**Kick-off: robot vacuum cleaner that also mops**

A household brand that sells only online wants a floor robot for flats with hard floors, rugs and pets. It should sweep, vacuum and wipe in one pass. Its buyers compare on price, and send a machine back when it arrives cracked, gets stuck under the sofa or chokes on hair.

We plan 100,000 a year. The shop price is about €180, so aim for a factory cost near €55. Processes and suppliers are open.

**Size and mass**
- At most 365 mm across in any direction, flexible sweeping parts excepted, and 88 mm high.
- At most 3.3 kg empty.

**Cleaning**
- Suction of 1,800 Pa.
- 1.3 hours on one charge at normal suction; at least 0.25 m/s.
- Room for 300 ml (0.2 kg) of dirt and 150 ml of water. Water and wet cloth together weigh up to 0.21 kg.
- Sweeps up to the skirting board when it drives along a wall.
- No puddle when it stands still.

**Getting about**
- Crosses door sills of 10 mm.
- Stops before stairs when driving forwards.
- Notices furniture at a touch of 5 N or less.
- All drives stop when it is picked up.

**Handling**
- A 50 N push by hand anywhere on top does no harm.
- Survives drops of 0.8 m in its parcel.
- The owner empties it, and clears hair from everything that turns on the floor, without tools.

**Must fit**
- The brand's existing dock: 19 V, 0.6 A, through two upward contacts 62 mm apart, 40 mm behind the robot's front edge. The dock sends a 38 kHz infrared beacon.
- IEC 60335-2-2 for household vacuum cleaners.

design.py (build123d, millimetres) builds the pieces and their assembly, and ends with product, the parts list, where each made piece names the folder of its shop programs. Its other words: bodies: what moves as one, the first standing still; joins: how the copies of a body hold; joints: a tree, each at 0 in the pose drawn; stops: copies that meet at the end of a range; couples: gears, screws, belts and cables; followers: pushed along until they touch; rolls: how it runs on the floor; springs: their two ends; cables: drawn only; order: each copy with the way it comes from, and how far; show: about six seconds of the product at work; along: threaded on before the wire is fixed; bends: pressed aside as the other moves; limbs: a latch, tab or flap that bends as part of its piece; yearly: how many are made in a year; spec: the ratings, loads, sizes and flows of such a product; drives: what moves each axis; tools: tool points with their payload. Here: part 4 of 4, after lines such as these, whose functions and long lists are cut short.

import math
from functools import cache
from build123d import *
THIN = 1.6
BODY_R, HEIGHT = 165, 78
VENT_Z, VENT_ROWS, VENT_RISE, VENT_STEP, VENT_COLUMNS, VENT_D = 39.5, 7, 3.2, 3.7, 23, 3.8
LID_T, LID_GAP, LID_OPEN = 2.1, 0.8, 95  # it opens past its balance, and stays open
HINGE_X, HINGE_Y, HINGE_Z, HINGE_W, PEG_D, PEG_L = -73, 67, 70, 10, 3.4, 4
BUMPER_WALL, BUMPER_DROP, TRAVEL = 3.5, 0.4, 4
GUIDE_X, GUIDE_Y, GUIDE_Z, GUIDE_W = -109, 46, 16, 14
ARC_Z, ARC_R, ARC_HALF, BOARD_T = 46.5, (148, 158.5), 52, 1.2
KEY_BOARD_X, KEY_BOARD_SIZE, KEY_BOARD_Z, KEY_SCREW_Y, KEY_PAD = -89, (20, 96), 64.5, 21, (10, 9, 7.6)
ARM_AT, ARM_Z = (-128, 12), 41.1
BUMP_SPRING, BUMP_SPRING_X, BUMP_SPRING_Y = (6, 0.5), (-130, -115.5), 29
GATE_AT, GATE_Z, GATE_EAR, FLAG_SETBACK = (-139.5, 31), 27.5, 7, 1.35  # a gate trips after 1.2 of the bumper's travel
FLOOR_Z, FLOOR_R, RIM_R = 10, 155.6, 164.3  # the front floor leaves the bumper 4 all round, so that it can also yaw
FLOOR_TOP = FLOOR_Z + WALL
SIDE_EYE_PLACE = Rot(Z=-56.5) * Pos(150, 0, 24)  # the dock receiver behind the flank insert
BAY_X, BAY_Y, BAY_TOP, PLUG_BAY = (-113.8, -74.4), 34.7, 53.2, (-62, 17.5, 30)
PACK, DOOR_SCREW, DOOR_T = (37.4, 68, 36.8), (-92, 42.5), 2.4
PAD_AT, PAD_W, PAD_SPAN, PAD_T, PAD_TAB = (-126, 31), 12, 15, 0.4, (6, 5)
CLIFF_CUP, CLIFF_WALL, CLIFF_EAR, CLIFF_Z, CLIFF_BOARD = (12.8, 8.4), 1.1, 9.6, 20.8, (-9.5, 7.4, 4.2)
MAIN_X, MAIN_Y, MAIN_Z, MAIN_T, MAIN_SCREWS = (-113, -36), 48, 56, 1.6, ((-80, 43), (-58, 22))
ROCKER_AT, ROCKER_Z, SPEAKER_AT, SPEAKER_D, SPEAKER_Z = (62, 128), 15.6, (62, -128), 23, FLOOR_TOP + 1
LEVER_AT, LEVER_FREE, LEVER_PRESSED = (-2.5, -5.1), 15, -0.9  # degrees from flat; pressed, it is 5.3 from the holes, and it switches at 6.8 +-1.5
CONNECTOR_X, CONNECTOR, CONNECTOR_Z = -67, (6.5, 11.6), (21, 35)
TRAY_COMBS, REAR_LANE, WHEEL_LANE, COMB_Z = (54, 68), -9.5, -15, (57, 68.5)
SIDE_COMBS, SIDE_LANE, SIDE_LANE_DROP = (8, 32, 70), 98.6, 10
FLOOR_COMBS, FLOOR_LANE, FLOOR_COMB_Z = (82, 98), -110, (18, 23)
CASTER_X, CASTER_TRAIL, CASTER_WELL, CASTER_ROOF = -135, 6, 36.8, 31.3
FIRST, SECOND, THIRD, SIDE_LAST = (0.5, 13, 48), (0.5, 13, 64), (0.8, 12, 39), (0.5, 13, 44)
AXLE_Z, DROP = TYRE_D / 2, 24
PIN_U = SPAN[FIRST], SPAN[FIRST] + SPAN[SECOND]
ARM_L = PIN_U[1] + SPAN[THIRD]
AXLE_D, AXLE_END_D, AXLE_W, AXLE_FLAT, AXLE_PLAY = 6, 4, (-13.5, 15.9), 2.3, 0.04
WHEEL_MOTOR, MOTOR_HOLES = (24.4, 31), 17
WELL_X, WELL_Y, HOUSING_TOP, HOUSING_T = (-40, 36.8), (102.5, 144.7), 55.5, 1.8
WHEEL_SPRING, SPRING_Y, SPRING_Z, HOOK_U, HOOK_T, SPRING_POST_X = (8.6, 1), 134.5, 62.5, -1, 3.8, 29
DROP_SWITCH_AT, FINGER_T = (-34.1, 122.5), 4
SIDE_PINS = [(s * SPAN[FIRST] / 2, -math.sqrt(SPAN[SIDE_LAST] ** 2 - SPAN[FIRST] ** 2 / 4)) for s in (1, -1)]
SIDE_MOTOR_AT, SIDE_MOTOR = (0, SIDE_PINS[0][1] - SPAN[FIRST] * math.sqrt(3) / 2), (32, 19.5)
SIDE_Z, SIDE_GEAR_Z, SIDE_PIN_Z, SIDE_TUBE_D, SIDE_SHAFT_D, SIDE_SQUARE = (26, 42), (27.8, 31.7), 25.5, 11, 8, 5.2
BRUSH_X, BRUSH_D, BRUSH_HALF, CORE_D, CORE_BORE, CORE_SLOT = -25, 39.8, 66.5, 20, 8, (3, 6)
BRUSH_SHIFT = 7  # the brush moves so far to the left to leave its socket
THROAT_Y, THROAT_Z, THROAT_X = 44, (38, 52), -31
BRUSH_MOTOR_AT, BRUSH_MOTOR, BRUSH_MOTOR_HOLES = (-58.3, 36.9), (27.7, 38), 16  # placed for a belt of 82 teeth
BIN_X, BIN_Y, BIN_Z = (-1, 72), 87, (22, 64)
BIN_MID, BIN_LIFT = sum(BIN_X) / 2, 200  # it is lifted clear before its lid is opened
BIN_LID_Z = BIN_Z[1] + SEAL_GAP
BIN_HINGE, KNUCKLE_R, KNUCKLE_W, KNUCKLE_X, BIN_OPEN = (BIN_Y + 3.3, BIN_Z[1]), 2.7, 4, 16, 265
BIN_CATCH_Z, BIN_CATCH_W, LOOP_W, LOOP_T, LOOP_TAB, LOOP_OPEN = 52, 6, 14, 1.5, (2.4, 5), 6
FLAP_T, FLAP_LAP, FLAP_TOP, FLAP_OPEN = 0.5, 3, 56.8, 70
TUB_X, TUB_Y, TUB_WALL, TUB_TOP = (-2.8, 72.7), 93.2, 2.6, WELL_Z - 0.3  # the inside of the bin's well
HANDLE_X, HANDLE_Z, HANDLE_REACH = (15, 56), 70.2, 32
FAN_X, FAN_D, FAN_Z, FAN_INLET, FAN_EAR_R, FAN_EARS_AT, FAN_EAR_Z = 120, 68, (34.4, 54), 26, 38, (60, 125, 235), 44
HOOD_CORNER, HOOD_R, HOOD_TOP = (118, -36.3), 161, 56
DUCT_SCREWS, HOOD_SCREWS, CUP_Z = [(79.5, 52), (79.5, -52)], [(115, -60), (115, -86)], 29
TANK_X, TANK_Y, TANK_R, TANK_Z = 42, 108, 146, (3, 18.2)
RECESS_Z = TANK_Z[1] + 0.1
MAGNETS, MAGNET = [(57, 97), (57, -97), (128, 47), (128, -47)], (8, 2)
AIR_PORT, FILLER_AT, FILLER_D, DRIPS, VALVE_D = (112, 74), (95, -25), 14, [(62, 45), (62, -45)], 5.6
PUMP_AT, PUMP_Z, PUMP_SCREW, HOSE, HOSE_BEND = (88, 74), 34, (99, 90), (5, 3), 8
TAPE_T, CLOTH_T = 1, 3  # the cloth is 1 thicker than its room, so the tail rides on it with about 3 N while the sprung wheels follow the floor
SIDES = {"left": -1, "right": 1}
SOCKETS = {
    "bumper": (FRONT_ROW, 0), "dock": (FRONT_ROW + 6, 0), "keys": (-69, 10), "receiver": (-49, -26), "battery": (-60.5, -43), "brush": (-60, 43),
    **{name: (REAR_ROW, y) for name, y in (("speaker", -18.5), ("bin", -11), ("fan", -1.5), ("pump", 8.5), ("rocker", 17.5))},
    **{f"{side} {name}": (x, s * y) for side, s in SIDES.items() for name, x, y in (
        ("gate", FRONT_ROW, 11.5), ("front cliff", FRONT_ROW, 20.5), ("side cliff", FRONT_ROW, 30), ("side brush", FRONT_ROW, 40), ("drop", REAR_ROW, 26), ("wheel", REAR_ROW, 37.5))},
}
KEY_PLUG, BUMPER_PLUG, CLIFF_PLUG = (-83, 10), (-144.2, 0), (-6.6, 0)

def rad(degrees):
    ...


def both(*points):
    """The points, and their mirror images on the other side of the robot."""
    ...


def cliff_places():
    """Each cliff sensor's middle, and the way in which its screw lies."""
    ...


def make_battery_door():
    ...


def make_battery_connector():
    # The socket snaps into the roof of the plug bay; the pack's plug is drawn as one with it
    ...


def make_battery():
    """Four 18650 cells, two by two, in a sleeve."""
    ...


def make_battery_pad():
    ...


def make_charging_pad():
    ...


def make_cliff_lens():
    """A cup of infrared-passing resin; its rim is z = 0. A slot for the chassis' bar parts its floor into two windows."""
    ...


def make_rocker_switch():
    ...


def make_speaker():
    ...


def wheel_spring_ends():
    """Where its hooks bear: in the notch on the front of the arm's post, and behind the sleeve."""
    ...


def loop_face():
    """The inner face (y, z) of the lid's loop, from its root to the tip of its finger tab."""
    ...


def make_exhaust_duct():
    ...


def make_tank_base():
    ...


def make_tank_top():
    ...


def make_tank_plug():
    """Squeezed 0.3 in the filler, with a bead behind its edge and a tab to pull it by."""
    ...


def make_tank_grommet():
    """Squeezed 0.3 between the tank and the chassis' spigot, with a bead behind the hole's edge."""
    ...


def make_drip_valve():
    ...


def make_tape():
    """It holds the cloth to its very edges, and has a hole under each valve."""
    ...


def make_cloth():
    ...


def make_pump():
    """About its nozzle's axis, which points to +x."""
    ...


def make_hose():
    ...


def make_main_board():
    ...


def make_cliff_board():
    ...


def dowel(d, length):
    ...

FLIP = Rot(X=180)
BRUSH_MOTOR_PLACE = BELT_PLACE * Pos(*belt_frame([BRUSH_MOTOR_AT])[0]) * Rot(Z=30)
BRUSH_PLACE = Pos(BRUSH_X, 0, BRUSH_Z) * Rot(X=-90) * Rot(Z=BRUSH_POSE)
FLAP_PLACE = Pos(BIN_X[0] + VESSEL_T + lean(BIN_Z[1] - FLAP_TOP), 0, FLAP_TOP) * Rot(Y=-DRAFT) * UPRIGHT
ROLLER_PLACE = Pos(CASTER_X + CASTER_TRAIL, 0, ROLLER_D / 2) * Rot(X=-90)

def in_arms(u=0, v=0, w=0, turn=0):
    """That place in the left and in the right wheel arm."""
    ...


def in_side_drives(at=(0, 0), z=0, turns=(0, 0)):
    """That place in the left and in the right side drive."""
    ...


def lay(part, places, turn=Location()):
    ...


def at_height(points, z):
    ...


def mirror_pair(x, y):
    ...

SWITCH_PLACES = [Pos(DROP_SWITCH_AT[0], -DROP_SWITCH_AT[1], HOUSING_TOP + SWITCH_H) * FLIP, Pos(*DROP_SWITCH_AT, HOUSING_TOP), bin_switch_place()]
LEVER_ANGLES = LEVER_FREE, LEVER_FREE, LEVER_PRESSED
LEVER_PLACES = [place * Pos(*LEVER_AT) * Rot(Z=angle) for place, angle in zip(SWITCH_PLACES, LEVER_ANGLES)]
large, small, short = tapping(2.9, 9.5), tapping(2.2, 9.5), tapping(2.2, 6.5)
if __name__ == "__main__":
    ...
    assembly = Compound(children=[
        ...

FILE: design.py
        Pos() * make_exhaust_duct(),  # Exhaust duct-1
        *lay(small, at_height([*DUCT_SCREWS, *HOOD_SCREWS], CUP_Z + THIN)),  # Duct screw

        Pos() * make_tank_base(),  # Tank base-1
        Pos() * make_tank_top(),  # Tank top-1
        Pos(*FILLER_AT, TANK_Z[1] - THIN) * make_tank_plug(),  # Tank plug-1
        Pos(*AIR_PORT, TANK_Z[1] - THIN) * make_tank_grommet(),  # Tank grommet-1

        *lay(make_drip_valve(), at_height(DRIPS, TANK_Z[0])),  # Drip valve
        *lay(dowel(*MAGNET), at_height(MAGNETS, TANK_Z[1] - MAGNET[1])),  # Tank magnet
        *lay(dowel(*MAGNET), at_height(MAGNETS, RECESS_Z)),  # Chassis magnet
        Pos(Z=TANK_Z[0] - TAPE_T) * make_tape(),  # Hook-and-loop tape-1
        Pos() * make_cloth(),  # Mop cloth-1
        Pos(*PUMP_AT, PUMP_Z) * make_pump(),  # Pump-1
        Pos(*PUMP_SCREW, CUP_Z + THIN) * small,  # Pump screw-1
        Pos(PUMP_AT[0] + 7.5, PUMP_AT[1], PUMP_Z) * make_hose(),  # Hose-1

        Pos(sum(BAY_X) / 2, 0, FLOOR_Z + DOOR_T) * make_battery(),  # Battery-1
        Pos(sum(BAY_X) / 2, 0, FLOOR_Z + DOOR_T + PACK[2]) * make_battery_pad(),  # Battery pad-1
        Pos(Z=FLOOR_Z) * make_battery_door(),  # Battery door-1
        Pos(CONNECTOR_X, 0) * make_battery_connector(),  # Battery connector-1
        *lay(small, at_height(both(DOOR_SCREW), FLOOR_Z), FLIP),  # Door screw
        *lay(make_charging_pad(), at_height(mirror_pair(*PAD_AT), FLOOR_Z - PAD_T)),  # Charging pad
        Pos(*ROCKER_AT, ROCKER_Z) * FLIP * make_rocker_switch(),  # Rocker switch-1
        Pos(*SPEAKER_AT, SPEAKER_Z) * make_speaker(),  # Speaker-1
        *lay(make_cliff_lens(), cliff_places(), Pos(Z=CLIFF_Z)),  # Cliff lens
        *lay(make_cliff_board(), cliff_places(), Pos(Z=CLIFF_Z)),  # Cliff board
        *lay(small, cliff_places(), Pos(CLIFF_EAR, 0, CLIFF_Z + BOARD_T)),  # Cliff screw
        Pos(Z=MAIN_Z) * make_main_board(),  # Main board-1
        *lay(large, at_height(both(*MAIN_SCREWS), MAIN_Z + MAIN_T)),  # Main board screw
    ])


# ---------------------------------------------------------------- Product
X, Y, UP, DOWN, AHEAD, LEFT = [1, 0, 0], [0, 1, 0], [0, 0, 1], [0, 0, -1], [-1, 0, 0], [0, -1, 0]
BLACK, SILVER, SMOKE, NATURAL = "#1e1d1c plastic", "#d2d0d4 paint", "#2b2723 plastic", "#ecebe4 plastic"
POM = "acetal (POM)"
BLOWER = "brushless fan motor with scroll and impeller, 14.4 V 18 W, 1800 Pa, with driver and speed signal"


def made(material, finish, *names, **more):
    return {name: {"folder": name.lower().replace(" ", "_").replace("-", "_"), "material": material, "finish": finish, **more} for name in names}


def standard(what, *names):
    return {name: {"bought": what} for name in names}


def bought(name, what, material, finish, grams, **more):
    return {name: {"bought": what, "material": material, "finish": finish, "grams": grams, **more}}


def motor(name, what, holes_apart, thread, pitch, grams):
    tapped = [{"male": False, "d": thread, "pitch": pitch, "from": [0, y, 0], "to": [0, y, -4]} for y in (holes_apart / 2, -holes_apart / 2)]
    return bought(f"{name} motor", what, "steel DC01", "zinc steel", grams[0], threads=tapped) | bought(f"{name} rotor", what, "steel C45", "copper", grams[1])


def each(name, *numbers):
    """Copies by their numbers; one number counts from 1."""
    return [f"{name}-{k}" for k in (range(1, numbers[0] + 1) if len(numbers) == 1 else numbers)]


def put(copies, way=None, travel=25):
    return {"put": [copies] if isinstance(copies, str) else copies, **({"from": way, "travel": travel} if way else {})}


def hinge(name, on, at, axis, **more):
    return {"name": name, "type": "hinge", "on": on, "moves": name, "at": list(at), "axis": axis, **more}


def mesh(follows, drive, follower, driver, teeth_of_driver, teeth_of_follower):
    return {"follows": follows, "drive": drive, "ratio": -teeth_of_driver / teeth_of_follower, "between": [follower, driver]}


pieces = {
    **made("PC-ABS", BLACK, "Chassis", "Bumper lip", "Battery door", "Brush tray", "Belt case", "Belt cover", "Fan duct", "Exhaust duct", "Side case", "Side cover", "Brush core"),
    **made("PA6-GF30", BLACK, "Hinge arm", "Hinge keeper", "Left gear case", "Right gear case", "Left gear cover", "Right gear cover", "Left wheel housing", "Right wheel housing"),
    **made("PC-ABS", SILVER, "Top shell", "Bumper shell"),
    **made("ABS", "chrome", "Trim ring", "Receiver cap"),
    **made("PC-ABS", "#e6e6e8 plastic", "Top panel"),
    **made("PC-ABS", "#f2f2f4 plastic", "Lid"),
    **made("PC", SMOKE, "Bumper window", "Flank insert", "Cliff lens"),
    **made("PC", "#a9a6b4 plastic", "Receiver lens"),
    **made("TPU", "#3a3a3c plastic", "Rub strip"),
    **made("TPE", "#3a3a3c plastic", "Brush blade"),
    **made("ABS", "#55565a plastic", "Wheel hub", "Brush guard", "Bin handle", "Filter frame"),
    **made("ABS", "#c9b22c plastic", "Side hub"),
    **made("PC", "clear", "Bin", "Bin lid", "Tank base", "Tank top"),
    **made(POM, NATURAL, "Sleeve", "First gear", "Output gear", "Brush pulley", "Drive end", "Idle end", "End cap"),
    **made(POM, BLACK, "Left bumper arm", "Right bumper arm", "Caster fork"),
    **made("PA6", NATURAL, "Pinion", "Second gear", "Side gear", "Caster roller"),
    **made("TPE", "black rubber", "Tyre"),
    **made("rubber NR", "black rubber", "Guard lip", "Inlet flap"),
    **made("silicone", "#d8d8d8 plastic", "Tank plug", "Tank grommet"),
    **made("foam", "#303030 plastic", "Throat gasket", "Outlet gasket", "Fan gasket", "Filter gasket", "Lid gasket", "Duct gasket", "Battery pad"),
    **made("foam", "#303030 plastic", "Foam filter", "Key pad"),  # the filter's is open-celled and the pads' conductive
    **made("felt", "#d9d2c0 plastic", "Felt washer"),
    **made("fabric", "#8f959c plastic", "Mop cloth"),
    **made("fabric", "#d0d0d0 plastic", "Hook-and-loop tape"),
    **made("brass C260", "nickel", "Charging pad", set=True),
    **made("stainless steel 303", "stainless steel", "Caster stem"),
    **made("stainless steel 303", "stainless steel", "Axle", threads=[{"male": False, "d": 3, "pitch": 0.5, "from": [0, 0, AXLE_W[0]], "to": [0, 0, AXLE_W[0] + 7.5]}]),
    **made("stainless steel 304", "stainless steel", "Wheel spring", "Bumper spring"),
    **made("FR4", "green", "Main board", "Key board", "Bumper board", "Cliff board"),
    **motor("Wheel", "DC motor RF-370, 14.4 V 3 W, with knurled shaft and Hall encoder", MOTOR_HOLES, 3, 0.5, (38, 20)),
    **motor("Side", "DC motor RF-500, 14.4 V 1.5 W, with knurled shaft", MOTOR_HOLES, 2.5, 0.45, (30, 15)),
    **motor("Brush", "DC motor RS-385, 14.4 V 9 W, with knurled shaft", BRUSH_MOTOR_HOLES, 2.5, 0.45, (48, 27)),
    **bought("Fan", BLOWER, "PBT-GF30", BLACK, 85),
    **bought("Impeller", BLOWER, "PBT-GF30", "grey plastic", 35),
    **bought("Pump", "diaphragm air pump 12 V 1 W with check valve", "ABS", NATURAL, 16),  # draws room air; short pulses press the water out
    **bought("Hose", "silicone hose 5 x 3", "silicone", "#e2e2e2 plastic", 0.4, tube=HOSE[0]),
    **bought("Drip valve", "duckbill valve 5.6", "silicone", "#c8402c plastic", 0.1),
    **bought("Battery", "lithium-ion pack 4S1P 18650, 14.4 V 3200 mAh, with protection board and thermistor", "PVC", "#2a62b8 plastic", 207),
    **bought("Battery connector", "keyed plug and panel socket, 3 poles, 3.96 pitch, 7 A", "PA6", NATURAL, 1.2),
    **bought("Speaker", "speaker 23 mm, 8 ohm 0.5 W", "steel DC01", "zinc steel", 5),
    **bought("Microswitch", "lever microswitch D2F, 30 V 0.1 A", "PBT-GF30", BLACK, 0.6),
    **bought("Switch lever", "lever microswitch D2F, 30 V 0.1 A", "stainless spring steel 301", "stainless steel", 0.1),
    **bought("Light gate", "slotted light gate with leads, 3.3 V", "PC", BLACK, 1),
    **bought("Side receiver", "infrared receiver 38 kHz in a holder, with leads, 3.3 V", "PC", BLACK, 1),
    **bought("Push latch", "push-push latch 8 x 11", POM, BLACK, 1),
    **bought("Inner bush", "sintered bush 6 x 9 x 5", "sintered bronze", "bronze", 1.2),
    **bought("Outer bush", "sintered bush 4 x 7 x 5", "sintered bronze", "bronze", 0.9),
    **bought("Motor pulley", "timing pulley 1.5GT, 10 teeth", POM, NATURAL, 0.2),
    **bought("Belt", "timing belt 1.5GT, 82 teeth, 3.5 wide", "rubber CR", "black rubber", 0.5),
    **bought("Bristle strip", "nylon strip brush", "PA6", "#2c2c2c plastic", 3),
    **bought("Tuft", "nylon bristle tuft 0.2 x 60", "PA6", "#77756c plastic", 0.4, flexible=True),
    **bought("Pleated filter", "pleated HEPA filter 90 x 36", "felt", "white plastic", 6),
    **bought("Handle pin", "grooved pin ISO 8741 2 x 8", "stainless steel 303", "stainless steel", 0.2),
    **bought("Bin hinge pin", "grooved pin ISO 8741 2 x 8", "stainless steel 303", "stainless steel", 0.2),
    **bought("Roller pin", "parallel pin ISO 2338 3 h8 x 18", "stainless steel 303", "stainless steel", 1),
    **standard("SWITCH rocker", "Rocker switch"),
    **standard("MAGNET 8x2", "Tank magnet", "Chassis magnet"),
    **standard("BEARING 6800", "Pulley bearing inner", "Pulley bearing outer"),
    **standard("BEARING 683", "Cap bearing inner", "Cap bearing outer"),
    **standard("DIN6799 3.2", "Caster clip", "Axle clip"),
    **standard("ISO2338 2x14", "Gear pin"), **standard("ISO2338 2x16", "Side pin"), **standard("ISO2338 3x14 h8", "Brush pin"),
    **standard("ISO7045 M3x5 with locking patch", "Wheel motor screw"), **standard("ISO7045 M3x8 with locking patch", "Wheel screw"),
    **standard("ISO7045 M2.5x5 with locking patch", "Side motor screw", "Brush motor screw"),
    **standard("TAPPING 2.9x9.5", "Shell screw", "Bumper screw", "Sleeve screw", "Housing screw", "Side case screw", "Fan screw", "Main board screw"),
    **standard("TAPPING 2.2x9.5", "Sensor screw", "Gear cover screw", "Side cover screw", "Tray screw", "Belt case screw", "Belt cover screw"),
    **standard("TAPPING 2.2x9.5", "Hinge screw", "Duct screw", "Pump screw", "Door screw", "Cliff screw"),
    **standard("TAPPING 2.2x6.5", "Key board screw", "Receiver screw", "Keeper screw"),
}

bodies = {
    "chassis": ["Chassis-1"],
    "lid": ["Lid-1", *each("Hinge arm", 2), *each("Hinge screw", 4)],
    "bumper": ["Bumper shell-1", "Bumper window-1", "Rub strip-1", "Bumper lip-1", "Bumper board-1", "Receiver lens-1", "Receiver cap-1", *each("Bumper screw", 4), *each("Receiver screw", 2),
               *each("Sleeve", 7, 8), *each("Sleeve screw", 7, 8)],
    "caster": ["Caster fork-1", "Caster stem-1", "Caster clip-1", "Roller pin-1"],
    "caster roller": ["Caster roller-1"],
    "centre brush": ["Brush pulley-1", "Pulley bearing inner-1", "Brush core-1", "Drive end-1", "Idle end-1", "Brush pin-1", "Cap bearing inner-1", *each("Brush blade", 2), *each("Bristle strip", 2), *each("Felt washer", 2)],
    "brush rotor": ["Brush rotor-1", "Motor pulley-1"],
    "fan": ["Impeller-1"],
    "bin": ["Bin-1", "Inlet flap-1", "Filter frame-1", "Foam filter-1", "Pleated filter-1", "Filter gasket-1"],
    "bin lid": ["Bin lid-1", "Lid gasket-1", *each("Bin hinge pin", 2)],
    "bin handle": ["Bin handle-1", *each("Handle pin", 2)],
}
joints = [
    hinge("lid", "chassis", (HINGE_X, 0, HINGE_Z), LEFT, range=[0, LID_OPEN], holds_by="hand"),
    {"name": "bumper", "type": "slide", "on": "chassis", "moves": "bumper", "at": [GUIDE_X, 0, GUIDE_Z], "axis": X, "range": [0, TRAVEL]},
    hinge("caster", "chassis", (CASTER_X, 0, CASTER_ROOF), UP),
    hinge("caster roller", "caster", ROLLER_PLACE.position, LEFT),
    hinge("centre brush", "chassis", BRUSH_PLACE.position, LEFT),
    hinge("brush rotor", "chassis", BRUSH_MOTOR_PLACE.position, LEFT),
    hinge("fan", "chassis", (FAN_X, 0, FAN_Z[1]), DOWN),
    {"name": "bin", "type": "slide", "on": "chassis", "moves": "bin", "at": [BIN_MID, 0, BIN_Z[0]], "axis": UP, "range": [0, BIN_LIFT], "comes_out": True, "holds_by": "hand", "after": {"lid": LID_OPEN}},
    hinge("bin lid", "bin", (BIN_MID, *BIN_HINGE), AHEAD, range=[0, BIN_OPEN], holds_by="hand", after={"lid": LID_OPEN, "bin": BIN_LIFT, "bin catch": LOOP_OPEN}),
    hinge("bin handle", "bin lid", (sum(HANDLE_X) / 2, 0, HANDLE_Z), X, range=[0, 180], holds_by="hand", after={"lid": LID_OPEN}),
]
FLAP_ROOT = THROAT_Z[1] - FLAP_TOP
limbs = [
    {"name": "bin catch", "of": "Bin lid-1", "box": [[BIN_MID - LOOP_W, -TUB_Y, BIN_Z[0]], [BIN_MID + LOOP_W, -BIN_Y, BIN_LID_Z]],
     "at": [BIN_MID, loop_face()[0][0] - LOOP_T / 2, BIN_LID_Z], "axis": AHEAD, "range": [0, LOOP_OPEN]},
    {"name": "inlet flap", "of": "Inlet flap-1", "box": [[-BIN_Y, -FLAP_TOP, -1], [BIN_Y, FLAP_ROOT, 1]],
     "at": list((FLAP_PLACE * Pos(0, FLAP_ROOT, FLAP_T / 2)).position), "axis": LEFT, "range": [0, FLAP_OPEN]},
]
stops = [
    {"joint": "lid", "at": 0, "between": ["Lid-1", "Push latch-1"]},
    {"joint": "lid", "at": LID_OPEN, "between": ["Hinge arm-1", "Top shell-1"]},
    *[{"joint": "bumper", "at": at, "between": ["Bumper lip-1", "Sleeve-1"]} for at in (0, TRAVEL)],
    {"joint": "bin", "at": 0, "between": ["Bin-1", "Chassis-1"]},
    {"joint": "bin lid", "at": 0, "between": ["Lid gasket-1", "Bin-1"]},
    {"joint": "bin lid", "at": BIN_OPEN, "between": ["Bin lid-1", "Bin-1"]},
    *[{"joint": "bin handle", "at": at, "between": ["Bin handle-1", "Bin lid-1"]} for at in (0, 180)],
]
couples = [{"follows": "brush rotor", "drive": "centre brush", "between": ["Motor pulley-1", "Brush pulley-1"], "belt": "Belt-1"}]
drives = [
    {"joint": "centre brush", "by": ["Brush motor-1", "Brush rotor-1"], "rated": 0.045, "peak": 0.12, "speed": 7200},
    {"joint": "fan", "by": ["Fan-1", "Impeller-1"], "rated": 0.008, "peak": 0.015, "speed": 96000},
]
joins = [
    ["Top panel-1", "Top shell-1", "glue"], ["Trim ring-1", "Top shell-1", "glue"], ["Flank insert-1", "Top shell-1", "glue"], ["Push latch-1", "Top shell-1", "snap"],
    *[[c, "Key board-1", "glue"] for c in each("Key pad", 3)],
    ["Bumper window-1", "Bumper shell-1", "glue"], ["Rub strip-1", "Bumper shell-1", "glue"], ["Receiver cap-1", "Receiver lens-1", "glue"],
    ["Caster stem-1", "Caster fork-1", "press"], ["Roller pin-1", "Caster fork-1", "snap"],
    ["Motor pulley-1", "Brush rotor-1", "press"], ["Pulley bearing outer-1", "Belt case-1", "press"], ["Pulley bearing inner-1", "Brush pulley-1", "press"],
    ["Drive end-1", "Brush core-1", "press"], ["Idle end-1", "Brush core-1", "press"], ["Brush pin-1", "Idle end-1", "press"],
    ["Cap bearing outer-1", "End cap-1", "press"],
    ["Felt washer-1", "Drive end-1", "press"], ["Felt washer-2", "Idle end-1", "press"],
    ["Brush guard-1", "Chassis-1", "snap"], ["Guard lip-1", "Brush guard-1", "glue"],
    ["Inlet flap-1", "Bin-1", "glue"], *[[c, "Bin lid-1", "press"] for c in each("Bin hinge pin", 2)], *[[c, "Bin handle-1", "press"] for c in each("Handle pin", 2)],
    ["Throat gasket-1", "Brush tray-1", "glue"], ["Outlet gasket-1", "Fan duct-1", "glue"], ["Fan gasket-1", "Fan duct-1", "glue"],
    ["Lid gasket-1", "Bin lid-1", "glue"], ["Filter gasket-1", "Pleated filter-1", "glue"], ["Duct gasket-1", "Chassis-1", "glue"],
    ["Tank top-1", "Tank base-1", "weld"], ["Tank plug-1", "Tank top-1", "press"], ["Tank grommet-1", "Tank top-1", "press"],
    *[[c, "Tank base-1", "press"] for c in each("Drip valve", 2)],
    *[join for k in range(1, 5) for join in ([f"Tank magnet-{k}", "Tank top-1", "glue"], [f"Chassis magnet-{k}", "Chassis-1", "glue"], [f"Tank magnet-{k}", f"Chassis magnet-{k}", "magnet"])],
    ["Hook-and-loop tape-1", "Tank base-1", "glue"], ["Hook-and-loop tape-1", "Mop cloth-1", "sew"],
    ["Hose-1", "Pump-1", "press"], ["Hose-1", "Chassis-1", "press"], ["Battery pad-1", "Battery-1", "glue"], ["Battery connector-1", "Chassis-1", "snap"],
    *[[c, "Chassis-1", "stake"] for c in each("Charging pad", 2)], ["Rocker switch-1", "Chassis-1", "snap"], ["Speaker-1", "Chassis-1", "glue"], ["Microswitch-3", "Chassis-1", "glue"],
]
followers, springs, bends, groups = [], [], [], []

for k, (name, presser) in enumerate((("left drop switch", "Left gear case-1"), ("right drop switch", "Right gear case-1"), ("bin switch", "Bin-1")), 1):
    pivot, angle = Plane(LEVER_PLACES[k - 1]), LEVER_ANGLES[k - 1]
    bodies[name] = [f"Switch lever-{k}"]
    joints.append(hinge(name, "chassis", pivot.origin, [round(v) for v in -pivot.z_dir], range=[angle - LEVER_FREE, angle - LEVER_PRESSED]))
    followers.append({"joint": name, "between": [f"Switch lever-{k}", presser], "toward": -1})

for k, (side, s) in enumerate(SIDES.items(), 1):
    Side, out, inward = side.capitalize(), [0, s, 0], [0, -s, 0]
    case, cover, housing, lever = (f"{Side} {name}-1" for name in ("gear case", "gear cover", "wheel housing", "bumper arm"))
    arm, wheel, brush = f"{side} arm", f"{side} wheel", f"{side} side brush"
    two, three = (k, k + 2), (k, k + 2, k + 4)
    bodies |= {
        arm: [case, cover, f"Wheel motor-{k}", f"Inner bush-{k}", f"Outer bush-{k}", *each("Gear pin", *two), *each("Wheel motor screw", *two), *each("Gear cover screw", *three)],
        wheel: [f"{name}-{k}" for name in ("Axle", "Output gear", "Axle clip", "Wheel hub", "Tyre", "Wheel screw")],
        f"{side} second gear": [f"Second gear-{k}"], f"{side} first gear": [f"First gear-{k}"], f"{side} wheel rotor": [f"Wheel rotor-{k}", f"Pinion-{k}"],
        brush: [f"Side gear-{k}", f"Side hub-{k}", *each("Tuft", *three)],
        f"{side} lower gear": [f"First gear-{k + 2}"], f"{side} upper gear": [f"First gear-{k + 4}"], f"{side} side rotor": [f"Side rotor-{k}", f"Pinion-{k + 2}"],
        f"{side} bumper arm": [lever],
    }
    joints += [
        hinge(arm, "chassis", in_arms()[k - 1].position, Y, range=[0, DROP], lifted=True),
        *[hinge(f"{side} {name}", arm, in_arms(u)[k - 1].position, LEFT) for name, u in (("wheel", ARM_L), ("second gear", PIN_U[1]), ("first gear", PIN_U[0]), ("wheel rotor", 0))],
        *[hinge(f"{side} {name}", "chassis", in_side_drives(at, SIDE_Z[0])[k - 1].position, [0, 0, s])
          for name, at in (("side brush", (0, 0)), ("lower gear", SIDE_PINS[0]), ("upper gear", SIDE_PINS[1]), ("side rotor", SIDE_MOTOR_AT))],
        hinge(f"{side} bumper arm", "chassis", (ARM_AT[0], s * ARM_AT[1], ARM_Z), [0, 0, -s], range=[-1, 8]),
    ]
    stops += [{"joint": arm, "at": at, "between": [case, housing]} for at in (0, DROP)]
    couples += [
        mesh(f"{side} second gear", wheel, f"Second gear-{k}", f"Output gear-{k}", THIRD[2], THIRD[1]),
        mesh(f"{side} first gear", f"{side} second gear", f"First gear-{k}", f"Second gear-{k}", SECOND[2], SECOND[1]),
        mesh(f"{side} wheel rotor", f"{side} first gear", f"Pinion-{k}", f"First gear-{k}", FIRST[2], FIRST[1]),
        mesh(f"{side} lower gear", brush, f"First gear-{k + 2}", f"Side gear-{k}", SIDE_LAST[2], SIDE_LAST[1]),
        mesh(f"{side} upper gear", f"{side} lower gear", f"First gear-{k + 4}", f"First gear-{k + 2}", FIRST[2], FIRST[1]),
        mesh(f"{side} side rotor", f"{side} upper gear", f"Pinion-{k + 2}", f"First gear-{k + 4}", FIRST[2], FIRST[1]),
    ]
    drives += [
        {"joint": wheel, "by": [f"Wheel motor-{k}", f"Wheel rotor-{k}"], "rated": 0.11, "peak": 0.5, "speed": 510},
        {"joint": brush, "by": [f"Side motor-{k}", f"Side rotor-{k}"], "rated": 0.04, "peak": 0.2, "speed": 900},
    ]
    followers += [{"joint": f"{side} bumper arm", "between": [lever, "Bumper lip-1"], "toward": -1}]
    springs += [
        {"copy": f"Wheel spring-{k}", "from": [arm, [wheel_spring_ends()[0], s * SPRING_Y, SPRING_Z]], "to": ["chassis", [wheel_spring_ends()[1], s * SPRING_Y, SPRING_Z]]},
        {"copy": f"Bumper spring-{k}", "from": [f"{side} bumper arm", [BUMP_SPRING_X[0], s * BUMP_SPRING_Y, ARM_Z]], "to": ["chassis", [BUMP_SPRING_X[1], s * BUMP_SPRING_Y, ARM_Z]]},
    ]
    bends += [[c, f"Tyre-{k}"] for c in each("Tuft", *three)]
    joins += [
        [f"Inner bush-{k}", case, "press"], [f"Outer bush-{k}", cover, "press"], *[[c, case, "press"] for c in each("Gear pin", *two)],
        [f"Pinion-{k}", f"Wheel rotor-{k}", "press"], [f"Output gear-{k}", f"Axle-{k}", "press"], [f"Tyre-{k}", f"Wheel hub-{k}", "overmould"], [f"Microswitch-{k}", housing, "glue"],
        [f"Pinion-{k + 2}", f"Side rotor-{k}", "press"], *[[c, f"Side case-{k}", "press"] for c in each("Side pin", *two)], *[[c, f"Side hub-{k}", "glue"] for c in each("Tuft", *three)],
        [f"Side hub-{k}", f"Side gear-{k}", "snap"],
    ]
    groups += [
        {"group": f"{side} axle", "steps": [put(f"Axle-{k}"), put(f"Output gear-{k}", out), put(f"Axle clip-{k}", AHEAD)]},
        {"group": f"{side} bushed cover", "steps": [put(cover), put(f"Outer bush-{k}", inward)]},
        {"group": f"{side} tyred wheel", "steps": [put(f"Wheel hub-{k}"), {"put": [f"Tyre-{k}"], "in_place": "poured"}]},
        {"group": f"{side} wheel arm", "steps": [
            put(case), put([f"Inner bush-{k}", *each("Gear pin", *two)], out), put([f"Wheel motor-{k}", f"Wheel rotor-{k}"], inward, 40), put(each("Wheel motor screw", *two), out),
            *[put(copy, out, 35) for copy in (f"Pinion-{k}", f"First gear-{k}", f"@{side} axle", f"Second gear-{k}")],
            put(f"@{side} bushed cover", out), put(each("Gear cover screw", *three), out), put(f"@{side} tyred wheel", inward, 50), put(f"Wheel screw-{k}", inward, 40)]},
        {"group": f"{side} side motor", "steps": [put(f"Side cover-{k}"), put([f"Side motor-{k}", f"Side rotor-{k}"], UP), put([f"Pinion-{k + 2}", *each("Side motor screw", *two)], DOWN)]},
        {"group": f"{side} side drive", "steps": [
            put(f"Side case-{k}"), put(each("Side pin", *two), UP), put(f"Side gear-{k}", UP, 45), put(f"First gear-{k + 2}", UP), put(f"First gear-{k + 4}", UP),
            put(f"@{side} side motor", UP), put(each("Side cover screw", *three), UP, 35)]},
        {"group": f"{side} brush", "steps": [put(f"Side hub-{k}"), put(each("Tuft", *three), DOWN)]},
        {"group": f"{side} sprung arm", "steps": [put(lever), put(f"Bumper spring-{k}", X)]},
    ]

order = [
    *groups,
    {"group": "roller", "steps": [put("Caster roller-1"), put("Roller pin-1", Y, 30)]},
    {"group": "caster", "steps": [put("Caster fork-1"), put("Caster stem-1", UP), put("@roller", DOWN)]},
    {"group": "brush unit", "steps": [
        put("Belt case-1"), put(["Brush motor-1", "Brush rotor-1"], LEFT), put(each("Brush motor screw", 2), Y), put(["Pulley bearing inner-1", "Pulley bearing outer-1"], Y),
        put(["Brush pulley-1", "Motor pulley-1"], Y), {"put": ["Belt-1"], "in_place": "wound"}, put("Belt cover-1", Y), put(each("Belt cover screw", 3), Y),
        put("Brush tray-1", LEFT, 50), put(each("Belt case screw", 2), Y), put("Throat gasket-1", X)]},
    {"group": "cap", "steps": [put("End cap-1"), put(["Cap bearing inner-1", "Cap bearing outer-1"], Y)]},
    {"group": "roller brush", "steps": [
        put("Brush core-1"), put([*each("Brush blade", 2), *each("Bristle strip", 2)], Y, 140), put("Drive end-1", Y), put("Felt washer-1", Y), put("Idle end-1", LEFT), put("Felt washer-2", LEFT),
        put("Brush pin-1", LEFT), put("@cap", LEFT)]},
    {"group": "guard", "steps": [put("Brush guard-1"), put("Guard lip-1", X)]},
    {"group": "duct", "steps": [put("Fan duct-1"), put("Outlet gasket-1", AHEAD), put("Fan gasket-1", UP, 35)]},
    {"group": "pump", "steps": [put("Pump-1"), put("Hose-1", X)]},
    {"group": "bumper", "steps": [
        put("Bumper shell-1"), put(["Bumper window-1", "Rub strip-1"], AHEAD, 140), put("Receiver lens-1", DOWN, 65), put(each("Receiver screw", 2), DOWN, 55), put("Receiver cap-1", UP),
        put("Bumper board-1", DOWN, 40), put("Bumper lip-1", DOWN, 40), put(each("Bumper screw", 4), DOWN, 50)]},
    {"group": "filter", "steps": [put("Filter frame-1"), put("Foam filter-1", X), put("Pleated filter-1", X), put("Filter gasket-1", X)]},
    {"group": "bin top", "steps": [put("Bin lid-1"), put("Lid gasket-1", DOWN), put("Bin handle-1", UP), put("Handle pin-1", AHEAD), put("Handle pin-2", X)]},
    {"group": "bin", "steps": [
        put("Bin-1"), {"put": ["Inlet flap-1"], "path": [[5, 0, 0], [0, 0, 35]]}, put("@filter", UP, 50),
        {"put": ["@bin top"], "turn": {"at": [BIN_MID, *BIN_HINGE], "axis": AHEAD, "angle": 90}, "from": UP, "travel": 25}, put("Bin hinge pin-1", AHEAD), put("Bin hinge pin-2", X)]},
    {"group": "keys", "steps": [put("Key board-1"), put(each("Key pad", 3), UP)]},
    {"group": "top", "steps": [
        put("Top shell-1"), put("@keys", DOWN, 65), put(each("Key board screw", 2), DOWN, 60), put("Push latch-1", UP), put("Flank insert-1", DOWN, 35), put("Trim ring-1", UP), put("Top panel-1", UP),
        put("Lid-1", UP), put(each("Hinge arm", 2), DOWN, 60), put(each("Hinge screw", 4), DOWN, 60), put(each("Hinge keeper", 2), DOWN, 60), put(each("Keeper screw", 4), DOWN, 60)]},
    {"group": "pack", "steps": [put("Battery-1"), put("Battery pad-1", UP)]},
    {"group": "tank", "steps": [
        put("Tank base-1"), put(each("Drip valve", 2), UP), put("Tank top-1", UP), put([*each("Tank magnet", 4), "Tank plug-1", "Tank grommet-1"], UP),
        put("Hook-and-loop tape-1", DOWN), put("Mop cloth-1", DOWN)]},
    put("Chassis-1"),
    put([*each("Charging pad", 2), "Rocker switch-1", "Battery connector-1", *each("Chassis magnet", 4)], DOWN, 35),
    put(["Speaker-1", "Duct gasket-1", "Side receiver-1", *each("Cliff lens", 4)], UP, 55), put(["Microswitch-3", "Switch lever-3"], UP, 45), put(each("Cliff board", 4), UP, 55),
    put(each("Light gate", 2), UP, 45), put([*each("Cliff screw", 4), *each("Sensor screw", 3)], UP, 55),
    put("@caster", DOWN, 40), put("Caster clip-1", AHEAD, 30),
    *[put(f"@{side} wheel arm", UP, 70) for side in SIDES], put(["Left wheel housing-1", "Right wheel housing-1"], UP, 45), put(each("Housing screw", 6), UP, 50),
    *[put([f"Microswitch-{k}", f"Switch lever-{k}"], UP) for k in (1, 2)], put(each("Sleeve", 5, 6), UP), put(each("Sleeve screw", 5, 6), UP), put(each("Wheel spring", 2), UP),
    put("@brush unit", UP, 70), put(each("Tray screw", 4), DOWN),
    *[put(f"@{side} side drive", UP, 70) for side in SIDES], put(each("Side case screw", 4), DOWN),
    put("@duct", UP, 55), put(["Fan-1", "Impeller-1"], UP, 40), put(each("Fan screw", 3), UP, 40), put("Exhaust duct-1", UP, 50), put(each("Duct screw", 4), UP, 50),
    put("@pump", UP, 50), put("Pump screw-1", UP, 50),
    *[put(f"@{side} sprung arm", UP, 45) for side in SIDES], put(each("Sleeve", 3, 4), UP, 35), put(each("Sleeve screw", 3, 4), UP, 40),
    put("@bumper", AHEAD, 160), put(each("Sleeve", 2), UP, 65), put(each("Sleeve screw", 2), UP, 70), put(each("Sleeve", 7, 8), DOWN), put(each("Sleeve screw", 7, 8), DOWN),
    put("Main board-1", UP), put(each("Main board screw", 4), UP, 35),
    put("@bin", UP, 60), put("@top", UP, 65), put(each("Shell screw", 8), DOWN, 70),
    put("@pack", DOWN, 50), put("Battery door-1", DOWN), put(each("Door screw", 2), DOWN),
    {"put": ["@roller brush"], "path": [[0, 0.2 - BRUSH_SHIFT, 0], [0, 0, -45]]}, put("@guard", DOWN),
    *[put(f"@{side} brush", DOWN) for side in SIDES], put("@tank", DOWN),
]


def cable(d, colour, *corners, ends_on="chassis"):
    """Runs straight between the corners, and rounds each at 3.3 diameters; its last bend moves with ends_on."""
    spots = [Vector(*corner) for corner in corners]
    ways = [(b - a).normalized() for a, b in zip(spots, spots[1:])]
    through = [(spots[0], ways[0])]
    for spot, come, go in zip(spots[1:], ways, ways[1:]):
        setback = 3.3 * d * math.tan(rad(come.get_angle(go)) / 2)
        through += [(spot - come * setback, come), (spot + go * setback, go)]
    through.append((spots[-1], ways[-1]))
    carried = len(through) - 2
    return {"d": d, "finish": f"{colour} plastic", "through": [[ends_on if k >= carried else "chassis", list(at), list(way)] for k, (at, way) in enumerate(through)]}


def rise(socket, z, shift=0):
    """A wire's first two corners: in its socket on the main board, and above it; shift is along the row of pins."""
    x, y = SOCKETS[socket]
    at = (x + shift, y) if socket in ("battery", "brush") else (x, y + shift)
    return (*at, MAIN_Z + MAIN_T), (*at, z)


def pair(d, colours, socket, z, *corners, apart, lie=(0.45, 0.45, 0.45), **more):
    """Two wires, or two bundles of them, side by side from a socket; they end so far to each side of the last corners."""
    beside = [Vector(lie) * d] * (len(corners) - 2) + [Vector(apart)] * 2
    return [cable(d, colour, *rise(socket, z, s * 0.7 * d), *(Vector(at) + s * by for at, by in zip(corners, beside[-len(corners):])), **more) for s, colour in zip((1, -1), colours.split())]


def on_side(s, *corners):
    return [(x, s * y, z) for x, y, z in corners]


def local(place, *corners):
    return [tuple((place * Pos(*at)).position) for at in corners]


def stacked(d, colours, socket, lane, z, *corners, apart, **more):
    """A pair that runs, one wire above the other, along a lane through the tray's combs to the side on which it ends."""
    s, y = math.copysign(1, corners[-1][1]), SOCKETS[socket][1]
    return pair(d, colours, socket, 68.5, (lane, y + 4 * s, z), (lane, s * (TRAY_COMBS[1] + 9), z), *corners, apart=apart, lie=(0, 0, 0.55), **more)


def rearward(d, colours, socket, z, leaves_at, *corners, apart):
    """A pair that goes on through the combs beside the bin's well."""
    along = [(x, math.copysign(SIDE_LANE, corners[-1][1]), z - SIDE_LANE_DROP) for x in (REAR_LANE, leaves_at)]
    return stacked(d, colours, socket, REAR_LANE, z, *along, *corners, apart=apart)


def at_cliff(k, *corners):
    """Places (x, z) along a cliff board, from its socket."""
    return local(cliff_places()[k] * Pos(*CLIFF_PLUG), *[(x, 0, z) for x, z in corners])


# Rails: VM, 14.4 V 3 A (4 A slow fuse) from the battery through the rocker switch, which cuts all drives; +3V3, 0.5 A from the
#   AP63203 on VM; DOCK, 19 V 0.6 A (1 A fuse) from the charging pads, through the MAX1873 charger to VM, which it holds at 16.8 V at most
#   and also feeds when the pack is flat. The battery's third wire is its thermistor's.
# Wheel motors, 0.2 A: a DRV8871 each, limited to 0.53 A to spare the gears; six cores, four of them for the Hall encoder.
# Centre brush (0.6 A; its shunt stops it at 1.5 A), side brushes (0.1 A; their shunts stop them at 0.25 A) and pump: an AO3400A each, with a diode; two cores.
# Fan, 1.25 A: its own driver on VM; four cores with its speed command and signal. Speaker: PAM8302; two cores.
# Controller inputs: drop and bin switches (two cores each), light gates and side receiver (three), cliff boards (four),
SWITCH_WIRES, PACK_WIRES = 2.55, ((1.6, "red", -1), (1, "white", 0), (1.6, "black", 1))
PACK_LANES = (-75.4, 13.3), (-75.2, 15.1), (-77.2, 13.3)  # (x, z), in the corner between pack and door
KEY_LOOP = [(x, y, 68.5) for x, y in ((SOCKETS["keys"][0], 37), (-47, 37), (-47, -19), (-75, -19))]
CLIFF_PLUG_Z = CLIFF_Z + BOARD_T + 4
cables = [
    *[cable(d, colour, *rise("battery", 69, 2.5 * s), (-60.5 + 2.5 * s, -56, 69), (-64 + 2.5 * s, -56, 46), (CONNECTOR_X + 2 * s, 4 * s, 46), (CONNECTOR_X, 4 * s, CONNECTOR_Z[1])) for d, colour, s in PACK_WIRES],
    # The pack's lead is 70 long, so that it is plugged in with the pack lying beside its bay
    *[cable(d, colour, (CONNECTOR_X, 4 * s, CONNECTOR_Z[0]), (CONNECTOR_X, 4 * s, 15), (-63.4, 16, 15), (x, 16, z), (x, -25, z), (-78.2, -32, 15))
      for (d, colour, s), (x, z) in zip(PACK_WIRES, PACK_LANES)],
    *rearward(1.2, "black red", "pump", 58.5, 78, (PUMP_AT[0], 113, 46), (PUMP_AT[0], 113, PUMP_Z), (PUMP_AT[0], PUMP_AT[1] + 28, PUMP_Z), apart=(3, 0, 0)),
    *rearward(1.6, "red red", "rocker", 61.6, 50, (*ROCKER_AT, 50), (*ROCKER_AT, ROCKER_Z + 17.1), apart=(3.5, 0, 0)),
    *rearward(1.8, "black red", "fan", 65.4, 82, (FAN_X, 70, 58), (FAN_X, 15, FAN_Z[1] + 2), apart=(1.2, 0, 0)),
    *rearward(1, "white black", "speaker", 58.2, 50, (*SPEAKER_AT, 40), (*SPEAKER_AT, SPEAKER_Z + 5.5), apart=(4, 0, 0)),
    *rearward(1, "blue blue", "bin", 60.4, 92, *local(SWITCH_PLACES[2], (15, -SWITCH_WIRES, 3), (5.85, -SWITCH_WIRES, 3)), apart=(0, 0, SWITCH_WIRES)),
    *rearward(1.2, "white black", "receiver", 62.9, 80, *local(SIDE_EYE_PLACE, (-16, 0, 20), (-16, 0, 7), (-3.2, 0, 7)), apart=(0, 0, 1)),
    # The keys' lead is 180 long, so that it is plugged in with the top standing beside the chassis; it lies in a loop over the main board
    *pair(1, "white white", "keys", 68.5, *KEY_LOOP, (KEY_LOOP[-1][0], KEY_PLUG[1], 67), (*KEY_PLUG, KEY_BOARD_Z + BOARD_T + 0.6), apart=(0, 0.6, 0.3)),
    *pair(1, "white white", "bumper", 66, (-119.5, 1, 66), (-120.5, 4, 50), (-127, 8, 50), (-134, 8, 56.5), (*BUMPER_PLUG, 56.5), (*BUMPER_PLUG, ARC_Z + BOARD_T), apart=(0, 1, 0), ends_on="bumper"),
    *[cable(1.3, colour, *rise("brush", 67, s), (x, 54, 67), (x, 54, 52), (x, 23, 52), (x, 23, z), (x, 30, z)) for colour, s, x, z in (("red", -1, -67, 42.2), ("black", 1, -49, 31.8))],
]
for k, (side, s) in enumerate(SIDES.items()):
    switch_x, switch_y, floor_z = DROP_SWITCH_AT[0] + 5, DROP_SWITCH_AT[1] - SWITCH_WIRES, FLOOR_COMB_Z[0] + 1.2
    cables += [
        *stacked(1.8, "black red", f"{side} wheel", WHEEL_LANE, 65.4, *on_side(s, (-ARM_L, 88.7, 63), (-ARM_L, 88.7, AXLE_Z + 16)), apart=(2, 0, 0), ends_on=f"{side} arm"),
        *stacked(1, "blue blue", f"{side} drop", WHEEL_LANE, 58.2, *on_side(s, (switch_x, 100, 66), (switch_x, switch_y, 66), (switch_x, switch_y, HOUSING_TOP + 3.4)), apart=(0, SWITCH_WIRES, 0)),
        cable(1.3, "red", *rise(f"{side} side brush", 65, -s), *on_side(s, (-105, 50, 65), (-105, 58.75, 64.6), (-98, 58.75, 64.6))),
        cable(1.3, "black", *rise(f"{side} side brush", 65, s), *on_side(s, (-109, 83.75, 64.6), (-98, 83.75, 64.6))),
        *pair(1, "white black", f"{side} gate", 65, *on_side(s, (-122.5, 19.5, 65), (-122.5, 21, GATE_Z + 4), (-129, 26.5, GATE_Z + 4), (GATE_AT[0] + 3.2, 26.5, GATE_Z + 4)), apart=(0, 0, 0.7)),
        cable(1.2, "red" if s > 0 else "black", *rise("dock", 67.5, s), *on_side(s, (-118.5, 16, 67.5), (-118.5, 21.5, 30), (PAD_AT[0], 27, 22), (PAD_AT[0], 27, FLOOR_TOP + PAD_T))),
        *pair(1, "white black", f"{side} front cliff", 65.5, *on_side(s, (-121, 38.5, 64), (-121, 38.5, 33), (-145.5, 38.5, 33)), *at_cliff(1 - k, (0, CLIFF_PLUG_Z)), apart=(0.6, 0, 0.3)),
        *pair(1, "white black", f"{side} side cliff", 65.5, *on_side(s, (-120, 58, 64), (-120, 62, floor_z), (FLOOR_LANE, 77, floor_z), (FLOOR_LANE, 102, floor_z)),
              *at_cliff(3 - k, (-8.5, floor_z), (-8.5, 33), (0, 33), (0, CLIFF_PLUG_Z)), apart=(0, 0.7, 0), lie=(0, 0, 0.55)),
    ]


def cleaning(roll, start, end):
    turning = {"left side brush": 300, "right side brush": 300, "centre brush": 700, "fan": 1400}
    return {"move": {"roll": roll, **{joint: speed * end for joint, speed in turning.items()}}, "seconds": end - start, "steady": True}

product = {
    "name": "Robot vacuum cleaner and mop",
    "yearly": 100000,
    "pieces": pieces,
    "bodies": bodies,
    "joins": joins,
    "joints": joints,
    "limbs": limbs,
    "stops": stops,
    "couples": couples,
    "followers": followers,
    "springs": springs,
    "bends": bends,
    "drives": drives,
    "rolls": {"along": AHEAD, "wheels": [["left wheel", "Tyre-1"], ["right wheel", "Tyre-2"], ["caster roller", "Caster roller-1"]]},
    "tools": [{"on": "Bin-1", "at": [BIN_MID, 0, sum(BIN_Z) / 2], "payload_kg": 0.2}, {"on": "Tank base-1", "at": [85, 0, 10], "payload_kg": 0.21}],  # dirt; water and wet cloth
    "cables": cables,
    "order": order,
    "show": [
        cleaning(260, 0, 2.5), {"move": {"bumper": TRAVEL}, "seconds": 0.3}, {"move": {"bumper": 0, "caster": 180}, "seconds": 0.4}, cleaning(120, 2.5, 3.75),
        {"move": {"lid": LID_OPEN}, "seconds": 0.8}, {"move": {"bin handle": 90}, "seconds": 0.4}, {"move": {"bin": 55}, "seconds": 0.8},
    ],
    "spec": {
        "size": [2 * BODY_R, 2 * BODY_R, HEIGHT], "volts": 14.4, "watts": 28, "run_hours": 1.3,  # at normal suction; 35 W at full
        "grams": 2900,
        "flows": [
            {"of": "air", "bar": 0.018, "in": [BRUSH_X + 12, 0, 28], "out": [HOOD_CORNER[0] + 20, -70, VENT_Z], "open": {"inlet flap": FLAP_OPEN}, "bore": 10},
            {"of": "water", "bar": 0.05, "in": [*FILLER_AT, 9], "out": [*DRIPS[1], TANK_Z[0] + 0.5], "bore": 0.5},
        ],
    },
}
